Machinists and inspectors who turn or grind shafts, rings and flanges need to measure outside sizes between 200 and 225 mm at the machine, to a hundredth of a millimetre. Calipers are too coarse, and carrying the work to a measuring room takes too long.

They need a hand-held outside micrometer for this one range. Round work of the largest size must go between its faces. The reading must not depend on how hard the user turns, and it must stay put while the gauge is lifted away and read. Users must be able to check zero at 200 mm on the spot with what is supplied, without warming it in the hand, and to correct zero and thread wear with small hand tools.

The gauge meets oil, coolant and fine dust, and is wiped rather than washed. Sizes hold at 20 °C, but shops are often some degrees off. The measuring faces are 6.5 mm across, to suit the users' existing checking equipment.

The maker is a precision hand-tool shop building 3,000 a year. It has no lapping machine, and assembly is bench work. This is a middle-priced gauge: cost matters, but after accuracy.

| Target | Limit |
|---|---|
| Range; reading | 200 to 225 mm; 0.01 mm |
| Largest round work | 225 mm diameter |
| Force on the work at normal contact | 5 to 15 N |
| Opening of the frame under 10 N | at most 7 µm |
| Holding the reading | one stroke of a finger, at most 20 N |
| Measuring faces | flat to 1 µm, parallel to 6 µm |
| Error of screw travel | at most 3 µm |
| Hardness of anvil, spindle and setting standard | at least 58 HRC |
| Mass with setting standard | at most 1.1 kg |
| Room in the case, closed on the standard | 390 × 220 × 25 mm |

## Design

**What the brief comes down to**

The force on the work is small, so strength hardly matters. Stiffness, temperature and alignment do. The worst cases are 10 N trying to open the frame, 225 mm round work at full travel, and a shop several degrees away from 20 °C.

**A bow that stays shut and follows the work's temperature**

1. *Shape.* The bow is a crescent centred on the largest work. Its inside is 130.5 mm from the measuring axis, against the 112.5 mm that the work needs. Bending grows with distance from the axis, so the bow is about 11 mm deep at the axis and 57.5 mm at its back.

2. *Section.* A 4.5 mm web stands between rims about 4 mm wide. The frame is 9 mm thick at the ends of the arms and up to 15 mm toward the back. A plain plate with the same bending stiffness at the back would be about 8.3 mm thick and need some 40% more metal there. Eight holes lighten the web. Stress is no concern: at the 16 mm holes, 10 N × 77.5 mm = 775 N·mm on a section some 33 mm deep gives well under 1 MPa.

3. *Material.* Ductile iron. Aluminium would save mass, but at 70 GPa against about 170 GPa it would open 2.4 times as far. It also grows about 2.3 µm more per degree than steel over 200 mm, so 5 °C off reference costs more than one division. Iron nearly follows steel work. But the hand warms the bow too, and insulating pads, which the model doesn't have yet, must be added where it is held.

**Moving 25 mm and reading a hundredth**

4. *Screw.* A 0.5 mm pitch with 50 divisions gives 0.01 mm. On the 14.8 mm reading edge the lines are π × 14.8 / 50 = 0.93 mm apart. A 1 mm pitch would need 100 lines at 0.46 mm, which are harder to read. The M8 × 0.5 thread has a lead angle of about 1.2° and does not run back.

5. *Guide and nut in one piece.* The inner sleeve has an 18 mm guide in front and a 12.5 mm nut at the rear. Both are bored in one chucking. Separate pieces would add a joint to their alignment. The nut starts 30 mm behind the pressed seat, away from its squeeze. The spindle has 0.010 to 0.018 mm of play in the honed guide.

6. *Wear.* Two crossed slits divide the nut's rear into four. A brass adjusting nut pushes a cone over it and closes the thread. Its spanner slots face forward, so they show with the thimble backed off 32 mm, while the spindle is still in the thread.

7. *Zero.* A moving anvil would need a clamp in the measuring path. Instead the scale sleeve turns on the inner sleeve, held by a bowed spring and moved by a pin spanner. For a large error, the thimble is released from its 1:5 cone on the spindle and turned.

**The same touch from every hand**

8. *Ratchet.* Two identical rings with ten saw teeth meet under a spring of about 1.25 N/mm. At full lift the spring is compressed 2.5 mm and gives 3.1 N. On 18° ramps at about 2.9 mm radius, with greased friction of 0.1, this slips near 4 N·mm. The screw needs about 0.6 N·mm per newton, so the faces see 6 to 7 N, or up to 7.5 N with more friction in the ratchet. Backward, the steep flanks drive without slipping.

**Holding the reading**

9. *Lock.* A screw pressing straight on the spindle would mark it. A bronze shoe with a saddle spreads the load in the middle of the guide. With 200 N on the shoe and friction of 0.1 at shoe and guide, it holds 2 × 0.1 × 200 × 3.25 = 130 N·mm, about 30 times the ratchet's torque. The lever is tight after about 50° and its slot ends at 80°. A wave washer keeps the open lever from drifting.

**Faces and setting standard**

10. *Faces.* Carbide tips, 1.5 mm thick, are brazed to anvil and spindle of hardened O1 tool steel, then ground, and lapped by hand once they are in the gauge. The spindle is left soft over its first 5 mm for the braze. At full opening the guide starts 6.5 mm behind the face, just where the soft part ends (1.5 + 5 mm). Nothing is to spare, so the shank must be held in a chill during brazing and its hardness measured there.

11. *Setting rod.* An 8 mm rod of 100Cr6, 200 mm long. After its chamfers the end is 6.8 mm across and covers the whole measuring face. Steel grows about 2.4 µm per degree over this length, so two plastic grips keep the fingers off it.

**Making 3,000 a year**

- Frame: sand cast, with 2° draft and filleted rims. Both seats are reamed in line from behind the head, so the anvil's 5 mm hole is smaller than the 12 mm head bore. Then painted with the bores masked.
- Anvil, spindle, rod: turned, hardened, ground. They need grinding stock, and the anvil and spindle also relief grooves. A soft cone would miss the 58 HRC, so the spindle is hardened to the end of its cone, and its M4 hole is tapped beforehand.
- Inner sleeve, scale sleeve, thimble and its cap, stud, knob: turned from free-cutting steel. The scale sleeve and thimble are engraved and satin chromed.
- Ring nuts: turned from brass.
- Ratchet rings: pressed, sintered and hardened, one die set for both.
- Lever: die-cast zinc. Nameplate and grips: moulded.
- Lock screw and shoe: turned, the screw from 42CrMo4 and then hardened, the shoe from phosphor bronze.
- Sleeve spring: cut from strip and bowed. Ratchet spring: coiled from 0.5 mm wire.
- Bought: carbide tips, M2 × 4 pan-head screw, M2.5 × 5 countersunk screw, wave washer.

**Order of assembly**

1. Braze the tips to anvil and spindle, then grind.
2. Press the anvil in with a ram through the empty head bore, then the inner sleeve from the rear.
3. Drill and tap the lock thread through the boss, and hone the guide.
4. Fit sleeve spring, scale sleeve, sleeve nut and adjusting nut.
5. Oil the spindle, screw it in and set the adjusting nut.
6. Fit shoe, lock screw, washer, lever and its screw.
7. Lap both faces by hand with diamond paste, on a bar a little over 200 mm long whose cast-iron ends are flat and parallel. Repeat with a bar 0.25 mm longer, which meets the spindle half a turn round. Wipe off all the paste.
8. Build the greased ratchet. Slide on the thimble, align zero with the faces closed on a 200 mm reference, and clamp it with cap and ratchet.
9. Glue on the nameplate. Put the grips on the rod. Once it has lain beside the 200 mm reference, compare the two and write the rod's true length on a card for the case. Close the faces on the rod.

**Check against the brief**

| Target | Verdict |
|---|---|
| Range and reading | Range met: 25 mm travel, 0.5 mm a turn, 50 divisions. At least 11.7 mm of nut stays engaged. Reading open: the scales still lack figures |
| 225 mm round work | Met: 18 mm to spare at the back of the bow, 4 mm at the anvil's boss |
| Force on the work | To be tested: 6 to 7 N by the sum above, but drag and spring scatter may bring it down to 5.2 N, so each ratchet is checked |
| Frame opening | To be tested: estimated 5.6 µm |
| Holding the reading | One stroke: met, the slot allows 80° at most. Finger force to be tested: about 12 N estimated |
| Flat and parallel faces | To be tested: grinding alone would be doubtful, so both faces are also lapped by hand in the assembled gauge, before zero is set, which adds bench time to each one |
| Screw travel error | To be tested: the nut is tapped, not lapped, and the spindle's thread still needs a limit on its lead, tight enough for 3 µm |
| Hardness | Missed in part: spindle thread and cone and the rod are about 60 HRC, and the spindle's shank too if the chill works, but brazing tempers the anvil's 2.5 mm head and the front of its shank, and the spindle's front 5 mm are soft. The faces are carbide. The buyer must say whether softer steel just behind the carbide will do, since the sure cure is plain hardened steel faces, which wear faster and which the model below doesn't have |
| Mass | Met: about 950 g of the 1.1 kg |
| Case | Met: 347 × 197 × 20 mm in 390 × 220 × 25 mm |
| Oil, coolant and dust | Not shown: spindle, anvil and rod are bare steel that coolant can rust, and the model has no wiper at the guide. Rust protection and a wiper must be chosen, then tried in the shop's fluids and dust |

Trade-offs I accept, and points still open:

- Open: the casting is not stress relieved, so the frame may move slightly with age and spoil zero and parallel faces. Annealing must be added before the seats are reamed.
- The rod is ground to within 0.006 mm, so users must set zero by the true length on its card.
- The thimble's edge may stand about 0.2 mm from the first line at worst, still under half of the 0.5 mm between lines.
- Open: the scales carry lines but no figures, and the nameplate's field is still blank. Both must be filled in before release.
- The close limits on the anvil's seat, the inner sleeve and the spindle's shank cost money. They stay because parallel faces and a close guide depend on them.

design.py (build123d, millimetres) builds the pieces and their assembly, and ends with product, the parts list, where each made piece names the folder of its shop programs. Its other words: bodies: what moves as one, the first standing still; joins: how the copies of a body hold; joints: a tree, each at 0 in the pose drawn; after: joints that move first; holds_by: the pair that keeps a setting, or hand, or load; loose: taken away before the rest moves; flexible: thin and springy; stops: copies that meet at the end of a range; followers: pushed along until they touch; springs: their two ends; order: each copy with the way it comes from, and how far; show: about six seconds of the product at work; stands: false if it is held, hung or bolted down; comes_out: pulls right out; yearly: how many are made in a year; spec: the ratings, loads, sizes and flows of such a product; tolerances: datums, sizes and fits that matter, by piece.

FILE: design.py
"""Outside micrometer, 200 to 225 mm, closed on its setting rod."""
from math import asin, cos, degrees, pi, radians, sin, tan

from build123d import *
from build123d.topology import SkipClean


# The spindle's face is at x = 0. An ..._AT is how far behind that face something in the head begins, or for LEAF_AT and LOCK_AT has its middle.
GAP, STROKE, PITCH = 200, 25, 0.5
GUIDE_D, GUIDE_PLAY = 6.5, 0.01  # the guide is honed once it is in the frame
FACE_D, TIP_T, TIP_EDGE = GUIDE_D - GUIDE_PLAY, 1.5, 0.1
TIP_BAND = 0.04  # either way on a bought tip's thickness; its 0.3 of grinding stock takes this up
ANVIL_BAND, FACE_RUN_OUT = 0.01, 0.002  # as ground: either way on lengths from the anvil's shoulder, and each face to its shank
EDGE, LEAD_IN = 0.2, 0.4
PRESS, ANVIL_PRESS = 0.03, 0.02  # interference of the pressed seats
RELIEF_W, SEAT_RELIEF_W, RELIEF_DEPTH = 1.5, 1, 0.4  # grooves behind threads and ground seats

# Frame: a crescent between two circles
BOW_X = 87.5
INNER_R, INNER_Y, OUTER_R, OUTER_Y = 121.5, 9, 140.5, 47.5
TIP_HALF, BACK_HALF, BACK_Y = 4.5, 7.5, 125  # half the thickness at the bosses, and where the bow is thickest
WEB_T, RIM_W, RAMP_Y, RAMP_END_Y = 4.5, 4, 68, 28
DRAFT, POCKET_DRAFT, RIM_R, BLEND_R = 2, 8, 1, 2
CAST_HOLES = [(44, 151.5, 40), (83.5, 129.5, 33)]  # from the bow's middle, y, diameter
DRILLED_HOLES = [(108, 102, 24), (121, 77.5, 16)]
BOSS_D, BOSS_AT, BOSS_L = 17.5, 32, 17
BOSS_END = BOSS_AT + BOSS_L
ANVIL_OUT, ANVIL_BOSS_D, ANVIL_BOSS_L, ANVIL_BOSS_DOME = 4, 10, 19.5, 0.3
ANVIL_SEAT_D, ANVIL_SHANK_L = 5, 19  # the shank fills a through hole
PLATE_Y, PLATE_WIDE, PLATE_NARROW, PLATE_H, PLATE_T, PLATE_RIM, PLATE_SUNK = 160, 37, 28, 16, 1.8, 1.5, 0.3

# Inner sleeve: guide and measuring nut in one piece, pressed into the boss from the rear up to its sunk flange
BARREL_D, BARREL_AT = 12, BOSS_AT - 0.5
GUIDE_L, RECESS_AT, SCALE_PLAY = 18, 50.5, 0.05
FLANGE_D, FLANGE_T, FLANGE_SUNK, FLANGE_RECESS = 13.6, 1.5, 1.3, 14.2
FLANGE_AT = BOSS_END - FLANGE_SUNK
SCREW_D, SCREW_CLEAR_D, NUT_AT, NUT_L = 8, 8.3, 78, 12.5  # M8 x 0.5
NUT_END = NUT_AT + NUT_L
TAKEUP_D, TAKEUP_L, SLIT_W, SLIT_L = 11, 8.5, 0.5, 8.5  # M11 x 0.5 round the nut, for the sleeve nut and the adjusting nut
COLLET_D, COLLET_TIP_D, COLLET_L = 10, 9.4, 2.5  # the cone that closes the slit end on the spindle's thread
RING_NUT_D, SLEEVE_NUT_L, SLOT_W, SLOT_DEPTH = 13.5, 3.5, 1.5, 1
ADJUSTER_L, ADJUSTER_THREAD_L, ADJUSTER_RELIEF_D = 8, 3.5, 11.2  # its thread runs out into a relief before the cone

# The bowed spring that holds the scale sleeve where it is set, with about 0.13 Nm; it lies in a groove in the inner sleeve
LEAF_AT, LEAF_W, LEAF_T, LEAF_WRAP, GROOVE_D, GROOVE_L = 59.5, 14, 0.4, 110, 10.4, 14.5
LEAF_FREE = 8  # degrees by which it is bowed further than it sits
LEAF_L, LEAF_FLOOR = GROOVE_D * sin(radians(LEAF_WRAP / 2)), GROOVE_D / 2 * cos(radians(LEAF_WRAP / 2))
LEAF_RISE = BARREL_D / 2 - LEAF_FLOOR - LEAF_T
LEAF_R = LEAF_L**2 / (8 * LEAF_RISE) + LEAF_RISE / 2
LEAF_ANGLE = 2 * degrees(asin(LEAF_L / 2 / LEAF_R))

# Scale sleeve and thimble
SCALE_D, SCALE_END_PLAY, TICK_DEPTH = 14, 0.06, 0.1  # it seats on the flange, and the sleeve nut keeps it there
SCALE_AT, THIMBLE_AT = FLANGE_AT + FLANGE_T, BOSS_END + 3
SCALE_L = NUT_AT - SCALE_END_PLAY - SCALE_AT
SCALE_TICK, SCALE_LONG_TICK = 1.6, 2.4  # under the thimble
SPANNER_HOLE_D, SPANNER_HOLE_Z = 1.5, 1.8  # the sleeve's hole is on its underside
THIMBLE_D, THIMBLE_L, THIMBLE_BORE, READING_D, BEVEL_L = 17.4, 48.5, 14.3, 14.8, 7
DIVISIONS, LONG_EVERY, THIMBLE_TICK, THIMBLE_LONG_TICK = 50, 5, 3.4, 5.5
KNURL_D, KNURL_L, KNURL_STARTS, KNURL_LEAD, KNURL_DEPTH, KNURL_CHAMFER = 18, 21.5, 48, 96, 0.25, 0.6
KNURL_ROOT, KNURL_ANGLE = 0.2, 120  # the rolled groove's floor and flanks, along the axis
KNURL_Z = THIMBLE_L - KNURL_L
CAP_D, CAP_T, CAP_HOLE, CAP_RECESS, THIMBLE_FLOOR = 14, 1, 4.2, 14.5, 41.5

# Spindle, hardened and ground on shank, thread and cone
THREAD_AT = NUT_AT - STROKE
CONE_AT, CONE_D, CONE_L, CONE_TAPER, THREAD_RELIEF_W = 93, 9.2, 5.5, 1 / 5, 2
CONE_GAUGE = 0.03  # each cone is finished to a gauge within this along the axis, so that the thimble's edge meets the first tick
STUD_THREAD_D, STUD_PITCH, STUD_THREAD_L, STUD_HOLE_L = 4, 0.7, 7, 8.2  # M4

# Ratchet; a ..._Z runs from the stud's shoulder
STUD_AT = THIMBLE_AT + THIMBLE_L
NECK_D, NECK_L, KNOB_GAP = 8.5, 3.4, 0.2
KNOB_D, KNOB_TIP_D, KNOB_L, KNOB_BAND, KNOB_ROUND = 9.3, 8.7, 14.8, 1.8, 0.8
FLUTES, FLUTE_D, FLUTE_DEPTH = 20, 1, 0.2
KNOB_BORE, KNOB_FLOOR, KNOB_WALL, KNOB_HOLE, KNOB_RECESS = 7.2, 11.2, 1.6, 3.2, 4.5
RING_D, RING_T, RING_HOLE, RING_FLATS, TEETH, RAMP_ANGLE, RAMP_SHARE = 7, 2.3, 4.6, 3.3, 10, 18, 0.96
SPIGOT_L, STEM_PLAY, RING_SEAT, RING_TRAVEL = 1.4, 0.1, 1.5, 1.5
END_SCREW, END_PITCH, END_HOLE_L = (2, 4), 0.4, 4.8  # M2 x 4
SPRING_D, SPRING_WIRE, SPRING_COILS, SPRING_FREE = 6, 0.5, 3, 7.2
KNOB_Z, SPRING_Z = NECK_L + KNOB_GAP, NECK_L + SPIGOT_L
MESH_Z = KNOB_Z + KNOB_FLOOR - RING_T
STEM_END = MESH_Z - RING_T + RING_SEAT
FLATS_L = RING_SEAT + RING_TRAVEL
STUD_L = KNOB_Z + KNOB_FLOOR + KNOB_WALL
SPRING_L = MESH_Z - RING_T - SPRING_Z

# Lock: a screw presses a saddle-shaped shoe onto the spindle, in the middle of its guide; heights run from the spindle's axis
LOCK_AT, SPOT_D, SPOT_FLOOR = BOSS_AT + BOSS_L / 2, 9.3, 7.1
LOCK_D, LOCK_CLEAR_D, LOCK_THREAD_L = 5, 5.5, 2.8  # M5 x 0.5, in the wall of the inner sleeve
SHOE_D, SHOE_Z, SHOE_H, LEDGE_Z = 4.4, 2.8, 1.15, 2.7  # the ledges of its hole keep the shoe in when the spindle is out
LOCK_NECK_D, SOCKET_DEPTH, SOCKET_PRESS = 4.2, 1.5, 0.1  # the neck ends in a straight knurl, drawn plain, that bites into the lever
LOCK_TOUCH, LOCK_SWING, LOCK_SPARE = 40, 50, 30  # the lever's swing until the screw meets the shoe, until it is tight, and what its slot leaves for wear
WAVE_D, WAVE_HOLE, WAVE_T, WAVE_FREE, WAVES = 9, 6, 0.1, 0.75, 3  # presses with 6 N under the hub
HUB_D, HUB_H, HUB_Z, LEVER_ANGLE, LEVER_ROUND = 8, 3.1, 7.6, 124, 0.3
ARM_L, ARM_Z, ARM_TIP_R = 12.5, 1, 0.7
ARM_STRAIGHT, ARM_CURVED = (2.3, 0.6), (-1.4, -1.9, -1.1)  # y of its two edges, from hub to tip
LEVER_SCREW, LEVER_PITCH, LEVER_HEAD, LEVER_HOLE, SINK_D = (2.5, 5), 0.45, (4.7, 1.5), 2.7, 5
LOCK_Z = SHOE_Z + SHOE_H + PITCH * LOCK_TOUCH / 360
LOCK_THREAD_END = LEDGE_Z + 1.5 * PITCH
LOCK_L = HUB_Z + SOCKET_DEPTH - LOCK_Z

# Setting rod
ROD_D, ROD_CHAMFER = 8, 0.6
GRIP_D, GRIP_L, GRIP_SPACE, GRIP_ROUND = 13.5, 60, 29, 0.8
GRIP_BORE, BEAD_D, BEAD_W, ROD_GROOVE_W = 7.9, 7.7, 2, 3  # tight on the rod, with a ring that drops into a groove
GRIP_PLACES = [GAP / 2 + side * (GRIP_SPACE + GRIP_L) / 2 for side in (-1, 1)]

FOOT_AT, ROLL = BOSS_AT + RIM_R, 0.6
TILT = degrees(asin((BOSS_D - GRIP_D) / 2 / (FOOT_AT + (GAP + GRIP_SPACE) / 2 + GRIP_L - GRIP_ROUND)))
POSE = Pos(-FOOT_AT, 0, BOSS_D / 2) * Rot(ROLL, TILT, 0) * Pos(FOOT_AT, 0, 0)

UP = (Align.CENTER, Align.CENTER, Align.MIN)


def turned(*outline):
    """A solid about Z from its half section: (diameter, z) corners."""
    with BuildPart(mode=Mode.PRIVATE) as body:
        with BuildSketch(Plane.XZ):
            Polygon(*[(d / 2, z) for d, z in outline], align=None)
        revolve(axis=Axis.Z)
    return body.part


def drill_point(d):
    return d / 2 / tan(radians(59))


def relief(d, z, width=RELIEF_W):
    """The groove at the end of a thread or of a ground seat."""
    return turned((d - 2 * RELIEF_DEPTH, z), (d + 1, z), (d + 1, z + width), (d - 2 * RELIEF_DEPTH, z + width))


def tapped_hole(d, pitch, depth, deeper=None):
    """A blind thread that runs down from z = 0, as a rule drilled three pitches deeper."""
    core, drilled = d - pitch, depth + (deeper or 3 * pitch)
    return turned((0, 0), (d, 0), (d, -depth), (core, -depth), (core, -drilled), (0, -drilled - drill_point(core)))


def double_d(d, flats):
    with BuildSketch(mode=Mode.PRIVATE) as section:
        Circle(d / 2)
        Rectangle(flats, d, mode=Mode.INTERSECT)
    return section.sketch


def bow_disc(r, y, half, lean):
    """A disc about the bow's middle, r at the parting plane and changing by lean degrees toward both faces."""
    d = 2 * (r + half * tan(radians(lean)))
    return Pos(BOW_X, y) * Rot(0, 0, -90) * turned((0, -half), (d, -half), (2 * r, 0), (d, half), (0, half))


def bow_half(y):
    return BACK_HALF - (BACK_HALF - TIP_HALF) * (1 - y / BACK_Y) ** 2


def make_pocket():
    """What is sunk between the rims on one face: its floor rises to the arms at both ends."""
    top, floor, far = 2 * BACK_HALF, WEB_T / 2, OUTER_Y + OUTER_R
    rise = (bow_half(RAMP_END_Y) - floor) * (RAMP_Y / (RAMP_Y - RAMP_END_Y)) ** 2
    spread = BACK_HALF * tan(radians(POCKET_DRAFT))
    with BuildPart() as pocket:
        with BuildSketch(Plane.YZ.offset(BOW_X)):
            with BuildLine():
                Polyline((0, floor + rise), (0, top), (far, top), (far, floor), (RAMP_Y, floor))
                TangentArc((RAMP_Y, floor), (0, floor + rise), tangent=(-1, 0))
            make_face()
        extrude(amount=OUTER_R, both=True)
        add(bow_disc(OUTER_R - RIM_W - spread, OUTER_Y, top + 1, POCKET_DRAFT), mode=Mode.INTERSECT)
        add(bow_disc(INNER_R + RIM_W + spread, INNER_Y, top + 1, -POCKET_DRAFT), mode=Mode.SUBTRACT)
        fillet([e for e in pocket.edges() if e.center().Y > 1 and e.bounding_box().max.Z < top - 1 and e.geom_type != GeomType.LINE], BLEND_R)
    return pocket.part


def make_casting():
    """The frame with its cast features only."""
    far, pocket = OUTER_Y + OUTER_R, make_pocket()
    with BuildPart() as casting:
        with BuildSketch(Plane.YZ.offset(BOW_X)):
            with BuildLine():
                for side in (1, -1):
                    ThreePointArc([(y, side * bow_half(y)) for y in (0, BACK_Y, far + 1)])
                for y in (0, far + 1):
                    Line((y, bow_half(y)), (y, -bow_half(y)))
            make_face()
        extrude(amount=OUTER_R + 1, both=True)
        add(bow_disc(OUTER_R, OUTER_Y, 2 * BACK_HALF, -DRAFT), mode=Mode.INTERSECT)
        add(bow_disc(INNER_R, INNER_Y, 2 * BACK_HALF, DRAFT), mode=Mode.SUBTRACT)
        fillet([e for e in casting.edges() if e.center().Y > 1 and abs(e.center().Z) > TIP_HALF], RIM_R)
        add([pocket, pocket.mirror(Plane.XY)], mode=Mode.SUBTRACT)
        fillet([e for e in casting.edges(Select.NEW) if e.center().Y > RAMP_Y], RIM_R)
        for x, y, d in CAST_HOLES:
            mouth = d + 2 * WEB_T * tan(radians(DRAFT))
            with Locations((BOW_X - x, y), (BOW_X + x, y)):
                add(turned((0, -WEB_T), (mouth, -WEB_T), (d, 0), (mouth, WEB_T), (0, WEB_T)), mode=Mode.SUBTRACT)
        for x, d, length, dome in ((-BOSS_END, BOSS_D, BOSS_L, 0), (GAP + ANVIL_OUT, ANVIL_BOSS_D, ANVIL_BOSS_L, ANVIL_BOSS_DOME)):
            boss = turned((0, 0), (d, 0), (d, length - dome), (0, length))
            add(Plane.YZ.offset(x) * Rot(0, 0, 180) * boss.fillet(RIM_R, boss.edges().filter_by(GeomType.CIRCLE)))
            fillet(casting.edges(Select.NEW), BLEND_R)
    return casting.part


def lever_slot():
    # The corners of the milled room that the lever's arm sweeps; one wall stops the open lever
    shut, opened = [Location((-LOCK_AT, 0), LEVER_ANGLE - swing) for swing in (LOCK_SWING + LOCK_SPARE, 0)]
    corners = [shut * Pos(x, min(ARM_CURVED)) for x in (0, ARM_L)] + [opened * Pos(x, y) for x, y in zip((ARM_L, 0), ARM_STRAIGHT[::-1])]
    return [(corner.position.X, corner.position.Y) for corner in corners]


def make_frame():
    with BuildPart() as frame:
        add(make_casting())
        for x, y, d in DRILLED_HOLES:
            with Locations((BOW_X - x, y), (BOW_X + x, y)):
                Hole(d / 2)
        with Locations(Plane.YZ.offset(-BOSS_END)):
            add(turned((0, 0), (FLANGE_RECESS, 0), (FLANGE_RECESS, FLANGE_SUNK), (BARREL_D, FLANGE_SUNK), (BARREL_D, BOSS_L), (0, BOSS_L)), mode=Mode.SUBTRACT)
        with BuildSketch(Plane.YZ.offset(GAP)):
            Circle(ANVIL_SEAT_D / 2)
        extrude(amount=2 * ANVIL_BOSS_L, mode=Mode.SUBTRACT)
        with Locations((-LOCK_AT, 0, BOSS_D / 2)):
            CounterBoreHole(LOCK_CLEAR_D / 2, SPOT_D / 2, BOSS_D / 2 - SPOT_FLOOR, BOSS_D / 2)
        with BuildSketch(Plane.XY.offset(SPOT_FLOOR)):
            Polygon(*lever_slot(), align=None)
        extrude(amount=HUB_H, mode=Mode.SUBTRACT)
    return frame.part


def make_nameplate():
    with BuildPart() as plate:
        with BuildSketch() as outline:
            Polygon((-PLATE_NARROW / 2, -PLATE_H / 2), (PLATE_NARROW / 2, -PLATE_H / 2), (PLATE_WIDE / 2, PLATE_H / 2), (-PLATE_WIDE / 2, PLATE_H / 2), align=None)
            fillet(outline.vertices(), 2 * PLATE_RIM)
        extrude(amount=PLATE_T, taper=DRAFT)
        fillet(plate.edges().group_by(Axis.Z)[-1], LEAD_IN)
        with BuildSketch(Plane.XY.offset(PLATE_T)):
            offset(outline.sketch, -PLATE_RIM)
        extrude(amount=-PLATE_SUNK, taper=POCKET_DRAFT, mode=Mode.SUBTRACT)
        fillet(plate.edges().filter_by_position(Axis.Z, PLATE_T / 2 + EDGE, PLATE_T - EDGE).group_by(Axis.Z)[-1], PLATE_SUNK)
    return plate.part


def make_tip():
    """Carbide, as finished: rim and face are ground true to the shank of the piece that it is brazed to."""
    with BuildPart() as tip:
        Cylinder(FACE_D / 2, TIP_T, align=UP)
        chamfer(tip.edges().group_by(Axis.Z)[0], TIP_EDGE)
    return tip.part


def make_anvil():
    head, shank = ANVIL_OUT - TIP_T, ANVIL_SEAT_D + ANVIL_PRESS
    with BuildPart() as anvil:
        Cylinder(FACE_D / 2, head, align=UP)
        Cylinder(shank / 2, head + ANVIL_SHANK_L, align=UP)
        chamfer(anvil.edges().group_by(Axis.Z)[-1], LEAD_IN)
        add(relief(shank, head, SEAT_RELIEF_W), mode=Mode.SUBTRACT)
    return anvil.part


def make_inner_sleeve():
    """Its front guides the spindle; its slit rear is the measuring nut, well clear of the pressed seat."""
    seat, tail, core = BARREL_D + PRESS, BARREL_D - SCALE_PLAY, SCREW_D - PITCH
    flange, scale, recess, nut, end = [at - BARREL_AT for at in (FLANGE_AT, SCALE_AT, RECESS_AT, NUT_AT, NUT_END)]
    with BuildPart() as sleeve:
        add(turned((0, 0), (seat - 2 * EDGE, 0), (seat, LEAD_IN), (seat, flange), (FLANGE_D, flange), (FLANGE_D, scale), (tail, scale), (tail, nut), (TAKEUP_D, nut), (TAKEUP_D, nut + TAKEUP_L),
                   (COLLET_D, nut + TAKEUP_L + PITCH), (COLLET_D, end - COLLET_L), (COLLET_TIP_D, end), (0, end)))
        add([relief(seat, flange - SEAT_RELIEF_W, SEAT_RELIEF_W), relief(TAKEUP_D, nut)], mode=Mode.SUBTRACT)
        add(turned((0, 0), (GUIDE_D, 0), (GUIDE_D, GUIDE_L), (core, GUIDE_L + drill_point(core - GUIDE_D)), (core, recess), (SCREW_CLEAR_D, recess), (SCREW_CLEAR_D, nut),
                   (SCREW_D, nut), (SCREW_D, end), (0, end)), mode=Mode.SUBTRACT)
        with Locations(Plane((BARREL_D, 0, LOCK_AT - BARREL_AT), z_dir=(1, 0, 0))):  # M5 x 0.5; the rim of the drill's point stays as ledges under the shoe
            add(tapped_hole(LOCK_D, PITCH, BARREL_D - LOCK_THREAD_END, LOCK_THREAD_END - LEDGE_Z), mode=Mode.SUBTRACT)
        with BuildSketch(Plane.XY.offset(LEAF_AT - BARREL_AT)):
            Circle(BARREL_D)
            Circle(GROOVE_D / 2, mode=Mode.SUBTRACT)
        extrude(amount=GROOVE_L / 2, both=True, mode=Mode.SUBTRACT)
        with Locations((0, 0, end - SLIT_L)), PolarLocations(0, 2, angular_range=180):
            Box(BARREL_D, SLIT_W, SLIT_L, align=UP, mode=Mode.SUBTRACT)
    return sleeve.part


def make_sleeve_spring():
    half = radians(LEAF_ANGLE / 2)
    with BuildPart() as leaf:
        with BuildSketch(Plane.XZ):
            with BuildLine():
                ends = []
                for r in (LEAF_R, LEAF_R + LEAF_T):
                    ends.append(ThreePointArc([(r * sin(a), r * cos(a) - LEAF_R + LEAF_RISE) for a in (-half, 0, half)]))
                for end in (0, 1):
                    Line(ends[0] @ end, ends[1] @ end)
            make_face()
        extrude(amount=LEAF_W / 2, both=True)
    return leaf.part


def ring_nut(*bore, slots_z):
    """A ring with spanner slots in one face; bore is the half section of its inside, from the front."""
    length = bore[-1][1]
    with BuildPart() as nut:
        add(turned(*bore, (RING_NUT_D, length), (RING_NUT_D, EDGE), (RING_NUT_D - 2 * EDGE, 0)))
        with Locations((0, 0, slots_z)):
            Box(2 * RING_NUT_D, SLOT_W, SLOT_DEPTH, align=UP, mode=Mode.SUBTRACT)
    return nut.part


def make_sleeve_nut():
    """Screwed tight against the inner sleeve's shoulder, it leaves the scale sleeve free to turn."""
    return ring_nut((TAKEUP_D, 0), (TAKEUP_D, SLEEVE_NUT_L), slots_z=SLEEVE_NUT_L - SLOT_DEPTH)


def make_adjusting_nut():
    """Its slots are in the front face, which the thimble uncovers while the spindle is still in the slit end."""
    cone = ADJUSTER_L - COLLET_L
    return ring_nut((TAKEUP_D, 0), (TAKEUP_D, ADJUSTER_THREAD_L), (ADJUSTER_RELIEF_D, ADJUSTER_THREAD_L), (ADJUSTER_RELIEF_D, cone), (COLLET_D, cone), (COLLET_TIP_D, ADJUSTER_L), slots_z=0)


def scale_ticks():
    """Each tick of the main scale: z, and the degrees that it runs round from the datum line; half millimetres lie on the other side."""
    lengths = [SCALE_TICK if k % (2 * LONG_EVERY) else SCALE_LONG_TICK for k in range(round(STROKE / PITCH) + 1)]
    return [(THIMBLE_AT - SCALE_AT + k * PITCH, (-1) ** k * degrees(2 * length / SCALE_D)) for k, length in enumerate(lengths)]

def make_scale_sleeve():
    r = SCALE_D / 2
    vee = [(r - TICK_DEPTH, 0), (r + TICK_DEPTH, -2 * TICK_DEPTH), (r + TICK_DEPTH, 2 * TICK_DEPTH)]
    with BuildPart() as sleeve:
        Cylinder(r, SCALE_L, align=UP, rotation=(0, 0, 90))
        Hole(BARREL_D / 2)
        for d, size in ((SCALE_D, EDGE), (BARREL_D, LEAD_IN)):
            chamfer(sleeve.edges().filter_by(GeomType.CIRCLE).filter_by(lambda e: abs(2 * e.radius - d) < 0.01), size)
        with BuildSketch():  # the datum line
            Polygon(*vee, align=None)
        extrude(amount=SCALE_L, mode=Mode.SUBTRACT)
        add([Solid.revolve(Face(Wire.make_polygon([(x, 0, z + dz) for x, dz in vee])), abs(turn), Axis((0, 0, 0), (0, 0, turn))) for z, turn in scale_ticks()], mode=Mode.SUBTRACT)
        with BuildSketch(Plane.YZ):
            with Locations((0, SPANNER_HOLE_Z)):
                Circle(SPANNER_HOLE_D / 2)
        extrude(amount=-r, mode=Mode.SUBTRACT)
    return sleeve.part


def cone_d(at):
    """The spindle cone's diameter, that far behind the measuring face."""
    return CONE_D - CONE_TAPER * (at - CONE_AT)

def make_spindle():
    thread, cone = THREAD_AT - TIP_T, CONE_AT - TIP_T
    end = cone + CONE_L
    with BuildPart() as spindle:
        add(turned((0, 0), (FACE_D, 0), (FACE_D, thread), (SCREW_D, thread + (SCREW_D - FACE_D) / 2), (SCREW_D, cone), (CONE_D, cone), (cone_d(CONE_AT + CONE_L), end), (0, end)))
        add(relief(SCREW_D, cone - THREAD_RELIEF_W, THREAD_RELIEF_W), mode=Mode.SUBTRACT)
        add(Pos(0, 0, end) * tapped_hole(STUD_THREAD_D, STUD_PITCH, STUD_HOLE_L), mode=Mode.SUBTRACT)
    return spindle.part


def thimble_tick(k):
    """The two ends of tick k on the bevel, at the bottom of its groove: (radius, z)."""
    length = THIMBLE_TICK if k % LONG_EVERY else THIMBLE_LONG_TICK
    return [((READING_D + (THIMBLE_D - READING_D) * z / BEVEL_L) / 2 - TICK_DEPTH, z) for z in (-LEAD_IN, length)]


def thimble_outline(knurl_d=KNURL_D):
    """From the reading edge to the rear face."""
    return [(READING_D, 0), (THIMBLE_D, BEVEL_L), (THIMBLE_D, KNURL_Z), (knurl_d, KNURL_Z + (knurl_d - THIMBLE_D) / 2),
            (knurl_d, THIMBLE_L - KNURL_CHAMFER + (KNURL_D - knurl_d) / 2), (KNURL_D - 2 * KNURL_CHAMFER, THIMBLE_L)]


def knurl_diamonds():
    """What stands between the knurl's right- and left-hand grooves, in staggered rows."""
    root, long = KNURL_D / 2 - KNURL_DEPTH, KNURL_LEAD / KNURL_STARTS
    wide, blank = 2 * pi * root / KNURL_STARTS, turned((0, 0), *thimble_outline(), (0, THIMBLE_L))
    with BuildPart(mode=Mode.PRIVATE) as diamond:
        for rise in (-0.03, KNURL_DEPTH):
            half = (1 - KNURL_ROOT / long) / 2 - rise * tan(radians(KNURL_ANGLE / 2)) / long
            with BuildSketch(Plane.YZ.offset(root + rise)):
                Polygon((half * wide, 0), (0, half * long), (-half * wide, 0), (0, -half * long), align=None)
        loft(ruled=True)
    rows = [Pos(0, 0, KNURL_Z + row * long / 2) * Rot(0, 0, 180 * row / KNURL_STARTS) * diamond.part for row in range(int(2 * KNURL_L / long) + 1)]
    rows = [row if 1 < n < len(rows) - 2 else row & blank for n, row in enumerate(rows)]
    return [Rot(0, 0, 360 * k / KNURL_STARTS) * row for row in rows for k in range(KNURL_STARTS)]


def make_thimble():
    cap, flank = THIMBLE_L - CAP_T, 2 * TICK_DEPTH
    inside = [(CAP_RECESS, THIMBLE_L), (CAP_RECESS, cap), (cone_d(THIMBLE_AT + cap), cap), (cone_d(THIMBLE_AT + THIMBLE_FLOOR), THIMBLE_FLOOR), (THIMBLE_BORE, THIMBLE_FLOOR), (THIMBLE_BORE, 0)]
    vees = [[Wire.make_polygon([(r, 0, z), (r + flank, -flank, z), (r + flank, flank, z)]) for r, z in thimble_tick(k)] for k in range(DIVISIONS)]
    with BuildPart() as thimble:
        add(turned(*thimble_outline(KNURL_D - 2 * KNURL_DEPTH), *inside).rotate(Axis.Z, 90 / KNURL_STARTS))
        add([Rot(0, 0, 360 * k / DIVISIONS) * Solid.make_loft(vee, ruled=True) for k, vee in enumerate(vees)], mode=Mode.SUBTRACT)
        with SkipClean():
            add(knurl_diamonds(), clean=False)
    return thimble.part


def make_thimble_cap():
    with BuildPart() as cap:
        Cylinder(CAP_D / 2, CAP_T, align=UP)
        chamfer(cap.edges().group_by(Axis.Z)[-1], EDGE)
        Hole(CAP_HOLE / 2)
    return cap.part


def make_ratchet_stud():
    spigot, stem, journal = KNOB_BORE - STEM_PLAY, RING_HOLE - STEM_PLAY, KNOB_HOLE - STEM_PLAY
    with BuildPart() as stud:
        add(turned((0, -STUD_THREAD_L), (STUD_THREAD_D, -STUD_THREAD_L), (STUD_THREAD_D, 0), (NECK_D, 0), (NECK_D, NECK_L), (spigot, NECK_L), (spigot, SPRING_Z),
                   (stem, SPRING_Z), (stem, STEM_END), (journal, STEM_END), (journal, STUD_L), (0, STUD_L)))
        chamfer(stud.edges().group_by(Axis.Z)[0], LEAD_IN)
        add(relief(STUD_THREAD_D, -RELIEF_W), mode=Mode.SUBTRACT)
        with BuildSketch(Plane.XY.offset(STEM_END)):
            Circle(stem)
            Rectangle(RING_FLATS - STEM_PLAY, 2 * stem, mode=Mode.SUBTRACT)
        extrude(amount=-FLATS_L, mode=Mode.SUBTRACT)
        add(Pos(0, 0, STUD_L) * tapped_hole(END_SCREW[0], END_PITCH, END_HOLE_L), mode=Mode.SUBTRACT)
        with BuildSketch(Plane.YZ):
            with Locations((0, NECK_L / 2)):
                Circle(SPANNER_HOLE_D / 2)
        extrude(amount=NECK_D, both=True, mode=Mode.SUBTRACT)
    return stud.part


def flute_axis():
    """The two ends of a flute's centre line: (radius, z)."""
    taper = (KNOB_TIP_D - KNOB_D) / 2 / (KNOB_L - KNOB_BAND)
    return [(KNOB_D / 2 + taper * (z - KNOB_BAND) + FLUTE_D / 2 - FLUTE_DEPTH, z) for z in (KNOB_BAND + FLUTE_D / 2, KNOB_L)]


def make_ratchet_knob():
    seat, wall = KNOB_FLOOR - RING_SEAT, KNOB_FLOOR + KNOB_WALL
    (r0, z0), (r1, z1) = flute_axis()
    with BuildPart() as flute:
        with Locations(Plane((r0, 0, z0), x_dir=(z1 - z0, 0, r0 - r1), z_dir=(r1 - r0, 0, z1 - z0))):
            Cylinder(FLUTE_D / 2, KNOB_L, align=UP)
            Sphere(FLUTE_D / 2)
    with BuildPart() as knob:
        add(turned((0, 0), (KNOB_D, 0), (KNOB_D, KNOB_BAND), (KNOB_TIP_D, KNOB_L), (0, KNOB_L)).rotate(Axis.Z, 180 / FLUTES))
        fillet(knob.edges().group_by(Axis.Z)[-1], KNOB_ROUND)
        chamfer(knob.edges().group_by(Axis.Z)[0], EDGE)
        add(turned((0, 0), (KNOB_BORE, 0), (KNOB_BORE, seat - LEAD_IN), (RING_D, seat), (RING_D, KNOB_FLOOR), (KNOB_HOLE, KNOB_FLOOR), (KNOB_HOLE, wall),
                   (KNOB_RECESS, wall), (KNOB_RECESS, KNOB_L), (0, KNOB_L)), mode=Mode.SUBTRACT)
        with PolarLocations(0, FLUTES):
            add(flute.part, mode=Mode.SUBTRACT)
    return knob.part


def above_teeth():
    """The room over a ring's saw teeth. Ramps and flanks all aim at the ring's centre, so that the same ring, turned over, meshes with it."""
    ramp, centre, top = RAMP_SHARE * pi / TEETH, (0, 0, RING_T), (0, 0, 10 * RING_T)
    corners = [(RING_D * cos(2 * pi * k / TEETH + a), RING_D * sin(2 * pi * k / TEETH + a), RING_T - RING_D * sin(a) * tan(radians(RAMP_ANGLE))) for k in range(TEETH) for a in (-ramp, ramp)]
    return Solid(Shell([Face(Wire.make_polygon([tip, corners[k - 1], corners[k]])) for k in range(2 * TEETH) for tip in (centre, top)])).fix()


def make_ratchet_ring(d=RING_D + PRESS):
    with BuildPart() as ring:
        with BuildSketch():
            Circle(d / 2)
            add(double_d(RING_HOLE, RING_FLATS), mode=Mode.SUBTRACT)
        extrude(amount=RING_T + 1)
        add(above_teeth(), mode=Mode.SUBTRACT)
    return ring.part


def make_ratchet_spring():
    with BuildPart() as spring:
        Cylinder(SPRING_D / 2, SPRING_L, align=UP)
        Hole(SPRING_D / 2 - SPRING_WIRE)
    return spring.part


def make_lock_shoe():
    """The saddle runs along x, on the spindle."""
    with BuildPart() as shoe:
        Cylinder(SHOE_D / 2, SHOE_H, align=UP)
        with Locations((0, 0, -SHOE_Z)):
            Cylinder(GUIDE_D / 2, 2 * SHOE_D, rotation=(0, 90, 0), mode=Mode.SUBTRACT)
    return shoe.part


def make_lock_screw():
    with BuildPart() as screw:
        add(turned((LEVER_SCREW[0], 0), (LOCK_NECK_D, 0), (LOCK_D, LEAD_IN), (LOCK_D, LOCK_THREAD_L - LEAD_IN), (LOCK_NECK_D, LOCK_THREAD_L), (LOCK_NECK_D, LOCK_L), (LEVER_SCREW[0], LOCK_L)))
        chamfer(screw.edges().group_by(Axis.Z)[-1].sort_by(SortBy.RADIUS)[-1], EDGE)
    return screw.part


def head_cone(d):
    """Where the lever screw's 90 degree cone has that diameter: (diameter, z) from the top of its head."""
    return d, (d - LEVER_SCREW[0]) / 2 - LEVER_HEAD[1]


def make_lock_lever():
    """The arm points along x; the die parts at ARM_Z."""
    lean = 2 * tan(radians(DRAFT))
    hub = turned((0, 0), (HUB_D - ARM_Z * lean, 0), (HUB_D, ARM_Z), (HUB_D - (HUB_H - ARM_Z) * lean, HUB_H), (0, HUB_H))
    with BuildPart() as lever:
        with BuildSketch(mode=Mode.PRIVATE) as arm:
            with BuildLine():
                curve = ThreePointArc(*zip((0, ARM_L / 2, ARM_L), ARM_CURVED))
                Polyline(curve @ 0, *zip((0, ARM_L), ARM_STRAIGHT), curve @ 1)
            make_face()
            fillet(arm.vertices().group_by(Axis.X)[-1], ARM_TIP_R)
        for way, height in ((1, HUB_H - ARM_Z), (-1, ARM_Z)):
            half = Solid.extrude(Pos(0, 0, ARM_Z) * arm.face(), (0, 0, way * height))
            add(half.draft(half.faces().filter_by(lambda f: abs(f.normal_at().Z) < 0.1), Plane((0, 0, ARM_Z), z_dir=(0, 0, way)), DRAFT))
        fillet(lever.edges().group_by(Axis.Z)[-1], LEVER_ROUND)
        add(hub.fillet(LEVER_ROUND, hub.edges().group_by(Axis.Z)[-1]))
        Cylinder((LOCK_NECK_D - SOCKET_PRESS) / 2, SOCKET_DEPTH, align=UP, mode=Mode.SUBTRACT)
        add(Pos(0, 0, HUB_H) * turned((0, -HUB_H), (LEVER_HOLE, -HUB_H), head_cone(LEVER_HOLE), head_cone(SINK_D), (SINK_D, 0), (0, 0)), mode=Mode.SUBTRACT)
    return lever.part


def make_setting_rod():
    with BuildPart() as rod:
        Cylinder(ROD_D / 2, GAP, align=UP)
        chamfer(rod.edges().filter_by(GeomType.CIRCLE), ROD_CHAMFER)
        with BuildSketch(*[Plane.XY.offset(z) for z in GRIP_PLACES]):
            Circle(ROD_D)
            Circle(BEAD_D / 2, mode=Mode.SUBTRACT)
        extrude(amount=ROD_GROOVE_W / 2, both=True, mode=Mode.SUBTRACT)
    return rod.part


def make_grip():
    with BuildPart() as grip:
        Cylinder(GRIP_D / 2, GRIP_L)
        fillet(grip.edges().filter_by(GeomType.CIRCLE), GRIP_ROUND)
        Hole(GRIP_BORE / 2)
        add(turned((BEAD_D, -BEAD_W / 4), (GRIP_BORE, -BEAD_W / 2), (GRIP_BORE, BEAD_W / 2), (BEAD_D, BEAD_W / 4)))
    return grip.part


def cross_screw(d, length, head):
    """A bought screw with a cross recess; head is the half section of its head."""
    top = head[-1][1]
    with BuildPart() as screw:
        add(turned((0, -length), (0.8 * d, -length), (d, 0.1 * d - length), *head, (0, top)))
        with Locations((0, 0, top)), PolarLocations(0, 2, angular_range=180):
            Wedge(0.4 * d, 0.5 * d, 0.22 * d, -0.35 * d, 0, 0.75 * d, 0.22 * d, rotation=(90, 0, 0), align=(Align.CENTER, Align.MAX, Align.CENTER), mode=Mode.SUBTRACT)
    return screw.part


def make_lever_screw():
    """ISO 7046 M2.5, countersunk."""
    return cross_screw(*LEVER_SCREW, [head_cone(LEVER_SCREW[0]), head_cone(LEVER_HEAD[0]), (LEVER_HEAD[0], 0)])


def make_end_screw():
    """ISO 7045 M2, pan head."""
    return cross_screw(*END_SCREW, [(2, 0), (4, 0), (4, 0.7), (2.4, 1.6)])


def make_wave_washer():
    """A light bearing-preload washer at its free height; it presses between the frame and the lever's hub."""
    angles, rise = [pi * k / (4 * WAVES) for k in range(8 * WAVES)], (WAVE_FREE - WAVE_T) / 2
    rims = [Edge.make_spline([Vector(d / 2 * cos(a), d / 2 * sin(a), rise * (1 - cos(WAVES * a))) for a in angles], periodic=True) for d in (WAVE_HOLE, WAVE_D)]
    return Solid.extrude(Face.make_surface_from_curves(*rims), (0, 0, WAVE_T))


def head(at):
    """On the axis, that far behind the spindle's face, with z to the rear and x up."""
    return POSE * Location((-at, 0, 0), (0, -90, 0))


def ahead(x):
    return POSE * Location((x, 0, 0), (0, 90, 0))


def lock(z):
    return POSE * Location((-LOCK_AT, 0, z), (0, 0, LEVER_ANGLE))


def on_axis(at):
    return list(head(at).position)


if __name__ == "__main__":
    tip, ring, grip = make_tip(), make_ratchet_ring(), make_grip()
    assembly = Compound(children=[
        POSE * make_frame(),  # Frame-1
        POSE * Location((BOW_X, PLATE_Y, WEB_T / 2)) * make_nameplate(),  # Nameplate-1
        ahead(GAP + TIP_T) * make_anvil(),  # Anvil-1
        ahead(GAP) * tip,  # Measuring tip-1
        head(BARREL_AT) * make_inner_sleeve(),  # Inner sleeve-1
        POSE * Location((-LEAF_AT, 0, LEAF_FLOOR), (0, 0, 90)) * make_sleeve_spring(),  # Sleeve spring-1
        head(SCALE_AT) * make_scale_sleeve(),  # Scale sleeve-1
        head(NUT_AT) * make_sleeve_nut(),  # Sleeve nut-1
        head(NUT_END - ADJUSTER_L) * make_adjusting_nut(),  # Adjusting nut-1
        head(TIP_T) * make_spindle(),  # Spindle-1
        head(0) * tip,  # Measuring tip-2
        head(THIMBLE_AT) * make_thimble(),  # Thimble-1
        head(STUD_AT - CAP_T) * make_thimble_cap(),  # Thimble cap-1
        head(STUD_AT) * make_ratchet_stud(),  # Ratchet stud-1
        head(STUD_AT + SPRING_Z) * make_ratchet_spring(),  # Ratchet spring-1
        head(STUD_AT + MESH_Z - RING_T) * ring,  # Ratchet ring-1
        head(STUD_AT + MESH_Z + RING_T) * Rot(180, 0, 0) * ring,  # Ratchet ring-2
        head(STUD_AT + KNOB_Z) * make_ratchet_knob(),  # Ratchet knob-1
        head(STUD_AT + STUD_L) * make_end_screw(),  # End screw-1
        POSE * Location((-LOCK_AT, 0, SHOE_Z)) * make_lock_shoe(),  # Lock shoe-1
        lock(LOCK_Z) * make_lock_screw(),  # Lock screw-1
        lock(SPOT_FLOOR) * make_wave_washer(),  # Wave washer-1
        lock(HUB_Z) * make_lock_lever(),  # Lock lever-1
        lock(HUB_Z + HUB_H) * make_lever_screw(),  # Lever screw-1
        ahead(0) * make_setting_rod(),  # Setting rod-1
        *[ahead(x) * grip for x in GRIP_PLACES],  # Grip
    ])

FREE_CUTTING, TOOL_STEEL = "free-cutting steel 11SMnPb30", "tool steel O1"
FRONT, REAR, ABOVE, BELOW = [list(way * axis.direction) for axis in (POSE.x_axis, POSE.z_axis) for way in (1, -1)]
ROD_LIFT, HONED = 40, 0.004
RUN_IN, OPEN, OFF_THREAD = [360 * travel / PITCH for travel in (NUT_END - CONE_AT, STROKE, NUT_END - THREAD_AT)]


def thread(male, d, pitch, z0, z1):
    return {"male": male, "d": d, "pitch": pitch, "from": [0, 0, z0], "to": [0, 0, z1]}


def band(d, z, size, **words):
    return {"at": [0, d / 2, z], "size": size, **words}


def land(d, z, place):
    return {"at": [0, d / 2, z], "place": place}


def put(copy, way, travel):
    return {"put": [copy], "from": way, "travel": travel}


product = {
    "name": "outside micrometer 200-225 mm",
    "yearly": 3000,
    "pieces": {
        "Frame": {"folder": "frame", "material": "ductile iron", "finish": "#3f8068 paint"},
        "Nameplate": {"folder": "nameplate", "material": "ABS", "finish": "black plastic"},
        "Anvil": {"folder": "anvil", "material": TOOL_STEEL, "finish": "polished steel"},
        "Measuring tip": {"bought": "carbide tip 6.5 x 1.5, with stock to grind on rim and face", "material": "tungsten carbide", "finish": "dark grey steel", "grams": 0.7},
        "Inner sleeve": {"folder": "inner_sleeve", "material": FREE_CUTTING, "finish": "steel",
                         "threads": [{"male": False, "d": LOCK_D, "pitch": PITCH, "from": [BARREL_D / 2, 0, LOCK_AT - BARREL_AT], "to": [LOCK_THREAD_END, 0, LOCK_AT - BARREL_AT]},
                                     thread(False, SCREW_D, PITCH, NUT_AT - BARREL_AT, NUT_END - BARREL_AT), thread(True, TAKEUP_D, PITCH, NUT_AT - BARREL_AT + RELIEF_W, NUT_AT - BARREL_AT + TAKEUP_L)]},
        "Sleeve spring": {"folder": "sleeve_spring", "material": "spring steel", "finish": "blackened steel", "flexible": True},
        "Scale sleeve": {"folder": "scale_sleeve", "material": FREE_CUTTING, "finish": "satin chrome"},
        "Sleeve nut": {"folder": "sleeve_nut", "material": "brass C360", "finish": "brass", "threads": [thread(False, TAKEUP_D, PITCH, 0, SLEEVE_NUT_L)]},
        "Adjusting nut": {"folder": "adjusting_nut", "material": "brass C360", "finish": "brass", "threads": [thread(False, TAKEUP_D, PITCH, 0, ADJUSTER_THREAD_L)]},
        "Spindle": {"folder": "spindle", "material": TOOL_STEEL, "finish": "polished steel",
                    "threads": [thread(True, SCREW_D, PITCH, THREAD_AT - TIP_T, CONE_AT - TIP_T - THREAD_RELIEF_W), thread(False, STUD_THREAD_D, STUD_PITCH, CONE_AT + CONE_L - TIP_T, CONE_AT + CONE_L - TIP_T - STUD_HOLE_L)]},
        "Thimble": {"folder": "thimble", "material": FREE_CUTTING, "finish": "satin chrome"},
        "Thimble cap": {"folder": "thimble_cap", "material": FREE_CUTTING, "finish": "satin chrome"},
        "Ratchet stud": {"folder": "ratchet_stud", "material": FREE_CUTTING, "finish": "#6b625a metal", "threads": [thread(True, STUD_THREAD_D, STUD_PITCH, -RELIEF_W, -STUD_THREAD_L)]},
        "Ratchet spring": {"folder": "ratchet_spring", "material": "spring steel", "finish": "steel"},
        "Ratchet ring": {"folder": "ratchet_ring", "material": "sintered steel", "finish": "steel"},
        "Ratchet knob": {"folder": "ratchet_knob", "material": FREE_CUTTING, "finish": "#6b625a metal"},
        "End screw": {"bought": "ISO7045 M2x4", "finish": "blackened steel"},  # set with thread lock, as is the lever screw
        "Lock shoe": {"folder": "lock_shoe", "material": "phosphor bronze", "finish": "bronze"},
        "Lock screw": {"folder": "lock_screw", "material": "alloy steel 42CrMo4", "finish": "blackened steel", "threads": [thread(True, LOCK_D, PITCH, 0, LOCK_THREAD_L)]},
        "Wave washer": {"bought": "wave spring washer 9 x 6 x 0.1, three waves, 6 N", "material": "spring steel", "finish": "blackened steel", "flexible": True},
        "Lock lever": {"folder": "lock_lever", "material": "zinc", "finish": "satin chrome"},

        "Lever screw": {"bought": "countersunk cross-recess screw ISO 7046 M2.5x5", "material": "steel", "finish": "blackened steel", "threads": [thread(True, LEVER_SCREW[0], LEVER_PITCH, -LEVER_HEAD[1], -LEVER_SCREW[1])]},
        "Setting rod": {"folder": "setting_rod", "material": "bearing steel 100Cr6", "finish": "polished steel"},
        "Grip": {"folder": "grip", "material": "PP", "finish": "black plastic"},
    },
    "bodies": {
        "frame": ["Frame-1"],
        "scale": ["Scale sleeve-1"],
        "spindle": ["Spindle-1", "Measuring tip-2", "Thimble-1", "Thimble cap-1", "Ratchet stud-1", "Ratchet spring-1", "End screw-1"],
        "knob": ["Ratchet knob-1", "Ratchet ring-2"],
        "sliding ring": ["Ratchet ring-1"],
        "lock": ["Lock screw-1", "Lock lever-1", "Lever screw-1"],
        "rod": ["Setting rod-1", "Grip-1", "Grip-2"],
    },
    "joins": [
        ["Nameplate-1", "Frame-1", "glue"],
        ["Anvil-1", "Frame-1", "press"],
        ["Measuring tip-1", "Anvil-1", "solder"],  # both tips: silver braze by torch, after hardening and before grinding
        ["Measuring tip-2", "Spindle-1", "solder"],
        ["Inner sleeve-1", "Frame-1", "press"],
        ["Ratchet ring-2", "Ratchet knob-1", "press"],
        ["Lock lever-1", "Lock screw-1", "press"],  # on the knurl
        ["Grip-1", "Setting rod-1", "press"],  # each grip's ring also catches in its groove
        ["Grip-2", "Setting rod-1", "press"],
    ],

    "joints": [
        {"name": "rod", "type": "slide", "on": "frame", "moves": "rod", "at": on_axis(-GAP / 2), "axis": ABOVE, "range": [0, ROD_LIFT], "loose": True},  # only nipped between the faces; the hand takes it out any way
        {"name": "spindle", "type": "screw", "on": "frame", "moves": "spindle", "at": on_axis(NUT_AT), "axis": REAR, "pitch": PITCH, "range": [RUN_IN, OFF_THREAD], "after": {"rod": ROD_LIFT}, "comes_out": True},
        {"name": "ratchet", "type": "hinge", "on": "spindle", "moves": "knob", "at": on_axis(STUD_AT + MESH_Z), "axis": FRONT},
        {"name": "click", "type": "slide", "on": "spindle", "moves": "sliding ring", "at": on_axis(STUD_AT + MESH_Z), "axis": FRONT, "range": [0, RING_TRAVEL]},
        {"name": "lock", "type": "screw", "on": "frame", "moves": "lock", "at": on_axis(LOCK_AT), "axis": BELOW, "pitch": PITCH, "range": [0, LOCK_SWING], "holds_by": ["Wave washer-1", "Lock lever-1"]},
        {"name": "zero", "type": "hinge", "on": "frame", "moves": "scale", "at": on_axis(LEAF_AT), "axis": FRONT, "holds_by": ["Sleeve spring-1", "Scale sleeve-1"]},
    ],
    "stops": [
        {"joint": "spindle", "at": RUN_IN, "between": ["Spindle-1", "Inner sleeve-1"]},  # with the rod in, the faces meet it first, at 0
        {"joint": "click", "at": RING_TRAVEL, "between": ["Ratchet ring-1", "Ratchet stud-1"]},
        {"joint": "lock", "at": 0, "between": ["Lock lever-1", "Frame-1"]},
        {"joint": "lock", "at": LOCK_SWING, "between": ["Lock screw-1", "Lock shoe-1"]},
    ],
    "followers": [{"joint": "click", "between": ["Ratchet ring-1", "Ratchet ring-2"], "toward": -1}],
    "springs": [{"copy": "Ratchet spring-1", "from": ["spindle", on_axis(STUD_AT + SPRING_Z)], "to": ["sliding ring", on_axis(STUD_AT + SPRING_Z + SPRING_L)]}],
    "order": [
        {"group": "anvil", "steps": [{"put": ["Anvil-1"]}, put("Measuring tip-1", REAR, 10)]},
        {"group": "spindle", "steps": [{"put": ["Spindle-1"]}, put("Measuring tip-2", FRONT, 10)]},
        {"put": ["Frame-1"]},
        put("@anvil", REAR, 25),  # by a ram through the empty head bore
        put("Inner sleeve-1", REAR, 25),  # then its lock thread is drilled and tapped through the boss's hole, and its guide is honed
        put("Sleeve spring-1", ABOVE, 10),
        put("Scale sleeve-1", REAR, 45),
        put("Sleeve nut-1", REAR, 15),
        put("Adjusting nut-1", REAR, 15),
        put("@spindle", REAR, 100),
        put("Lock shoe-1", ABOVE, 15),
        put("Lock screw-1", ABOVE, 15),
        put("Wave washer-1", ABOVE, 10),
        put("Lock lever-1", ABOVE, 10),
        put("Lever screw-1", ABOVE, 10),  # then both measuring faces are lapped by hand
        put("Thimble-1", REAR, 55),
        put("Thimble cap-1", REAR, 10),
        {"group": "knob", "steps": [{"put": ["Ratchet knob-1"]}, put("Ratchet ring-2", FRONT, 15)]},
        {"group": "ratchet", "steps": [{"put": ["Ratchet stud-1"]}, put("Ratchet spring-1", REAR, 15), put("Ratchet ring-1", REAR, 10), put("@knob", REAR, 20), put("End screw-1", REAR, 10)]},  # teeth and flats are greased
        put("@ratchet", REAR, 15),
        put("Nameplate-1", ABOVE, 10),
        {"group": "rod", "steps": [{"put": ["Setting rod-1"]}, put("Grip-1", REAR, 90), put("Grip-2", FRONT, 90)]},
        put("@rod", ABOVE, 30),
    ],
    "stands": False,  # a hand gauge
    "spec": {
        "size": [347, 197, 20],
        "grams": 950,
        "loads": [{"on": "Measuring tip-1", "newtons": 15, "way": FRONT}, {"joint": "spindle", "newton_metres": 0.6}, {"joint": "lock", "newtons": 50}],
    },
    "tolerances": {
        "Frame": {"datums": [[-FLANGE_AT, 0, (BARREL_D + FLANGE_RECESS) / 4], [-LOCK_AT, 0, -BARREL_D / 2]],
                  "features": [{"at": [-LOCK_AT, 0, -BARREL_D / 2], "size": "H6"}, {"at": [GAP + ANVIL_OUT + 2, 0, 0], "d": ANVIL_SEAT_D, "size": "H6", "position": 0.04},
                               {"at": [GAP + ANVIL_OUT, 0, FACE_D / 2], "place": 0.04}, {"at": [-LOCK_AT, -HUB_D / 2, SPOT_FLOOR], "place": 0.03}]},
        "Measuring tip": {"features": [land(0, 0, TIP_BAND)]},  # as bought; anvil and spindle are ground to length over their brazed tips
        "Anvil": {"datums": [[0, FACE_D / 2 - EDGE, ANVIL_OUT - TIP_T], [0, (ANVIL_SEAT_D + ANVIL_PRESS) / 2, ANVIL_SHANK_L / 2]],
                  "features": [band(ANVIL_SEAT_D + ANVIL_PRESS, ANVIL_SHANK_L / 2, "h5"), land(0, 0, ANVIL_BAND)]},
        "Inner sleeve": {"datums": [[0, FLANGE_D / 2 - EDGE, SCALE_AT - BARREL_AT], [0, SCREW_D / 2, NUT_AT - BARREL_AT + 2]],
                         "features": [band(BARREL_D + PRESS, BOSS_L / 2, "h5", position=0.01), band(GUIDE_D, GUIDE_L / 4, [0, HONED], position=0.01), band(BARREL_D - SCALE_PLAY, NUT_AT - BARREL_AT - 2, "h7"),
                                      land(FLANGE_D - LEAD_IN, FLANGE_AT - BARREL_AT, 0.02), land(BARREL_D - LEAD_IN, NUT_AT - BARREL_AT, 0.02)]},
        "Scale sleeve": {"datums": [[0, SCALE_D / 2 - LEAD_IN, 0]], "features": [band(BARREL_D, SCALE_L / 2, "H8"), land(SCALE_D - 2 * LEAD_IN, SCALE_L, 0.02)]},
        "Spindle": {"datums": [[0, FACE_D / 4, 0], [0, FACE_D / 2, STROKE]],
                    "features": [band(FACE_D, STROKE, [-HONED, 0]), band(SCREW_D, NUT_AT - TIP_T, "h5", position=0.01), land(SCREW_D, CONE_AT - TIP_T, CONE_GAUGE)]},
        "Thimble": {"datums": [[0, (READING_D + THIMBLE_BORE) / 4, 0]], "features": [land(BARREL_D, THIMBLE_FLOOR, CONE_GAUGE)]},
        "Ratchet ring": {"features": [band(RING_D + PRESS, RING_SEAT / 2, "h5")]},
        "Ratchet knob": {"features": [band(RING_D, KNOB_FLOOR - RING_SEAT / 2, "H6")]},
        "Setting rod": {"datums": [[0, 0, 0]], "features": [{"at": [0, 0, GAP], "place": 0.006}]},
        "together": [["Frame", "Inner sleeve"]],
    },
    "show": [
        {"move": {"spindle": 720}, "seconds": 0.6},
        {"move": {"rod": ROD_LIFT}, "seconds": 0.5},
        {"move": {"spindle": OPEN}, "seconds": 1.3},
        {"move": {"spindle": 720}, "seconds": 1.3},
        {"move": {"rod": 0}, "seconds": 0.5},
        {"move": {"spindle": 0}, "seconds": 0.6},
        {"move": {"ratchet": 3 * 360 / TEETH}, "seconds": 0.8},
        {"move": {"lock": LOCK_SWING}, "seconds": 0.6},
    ],
}
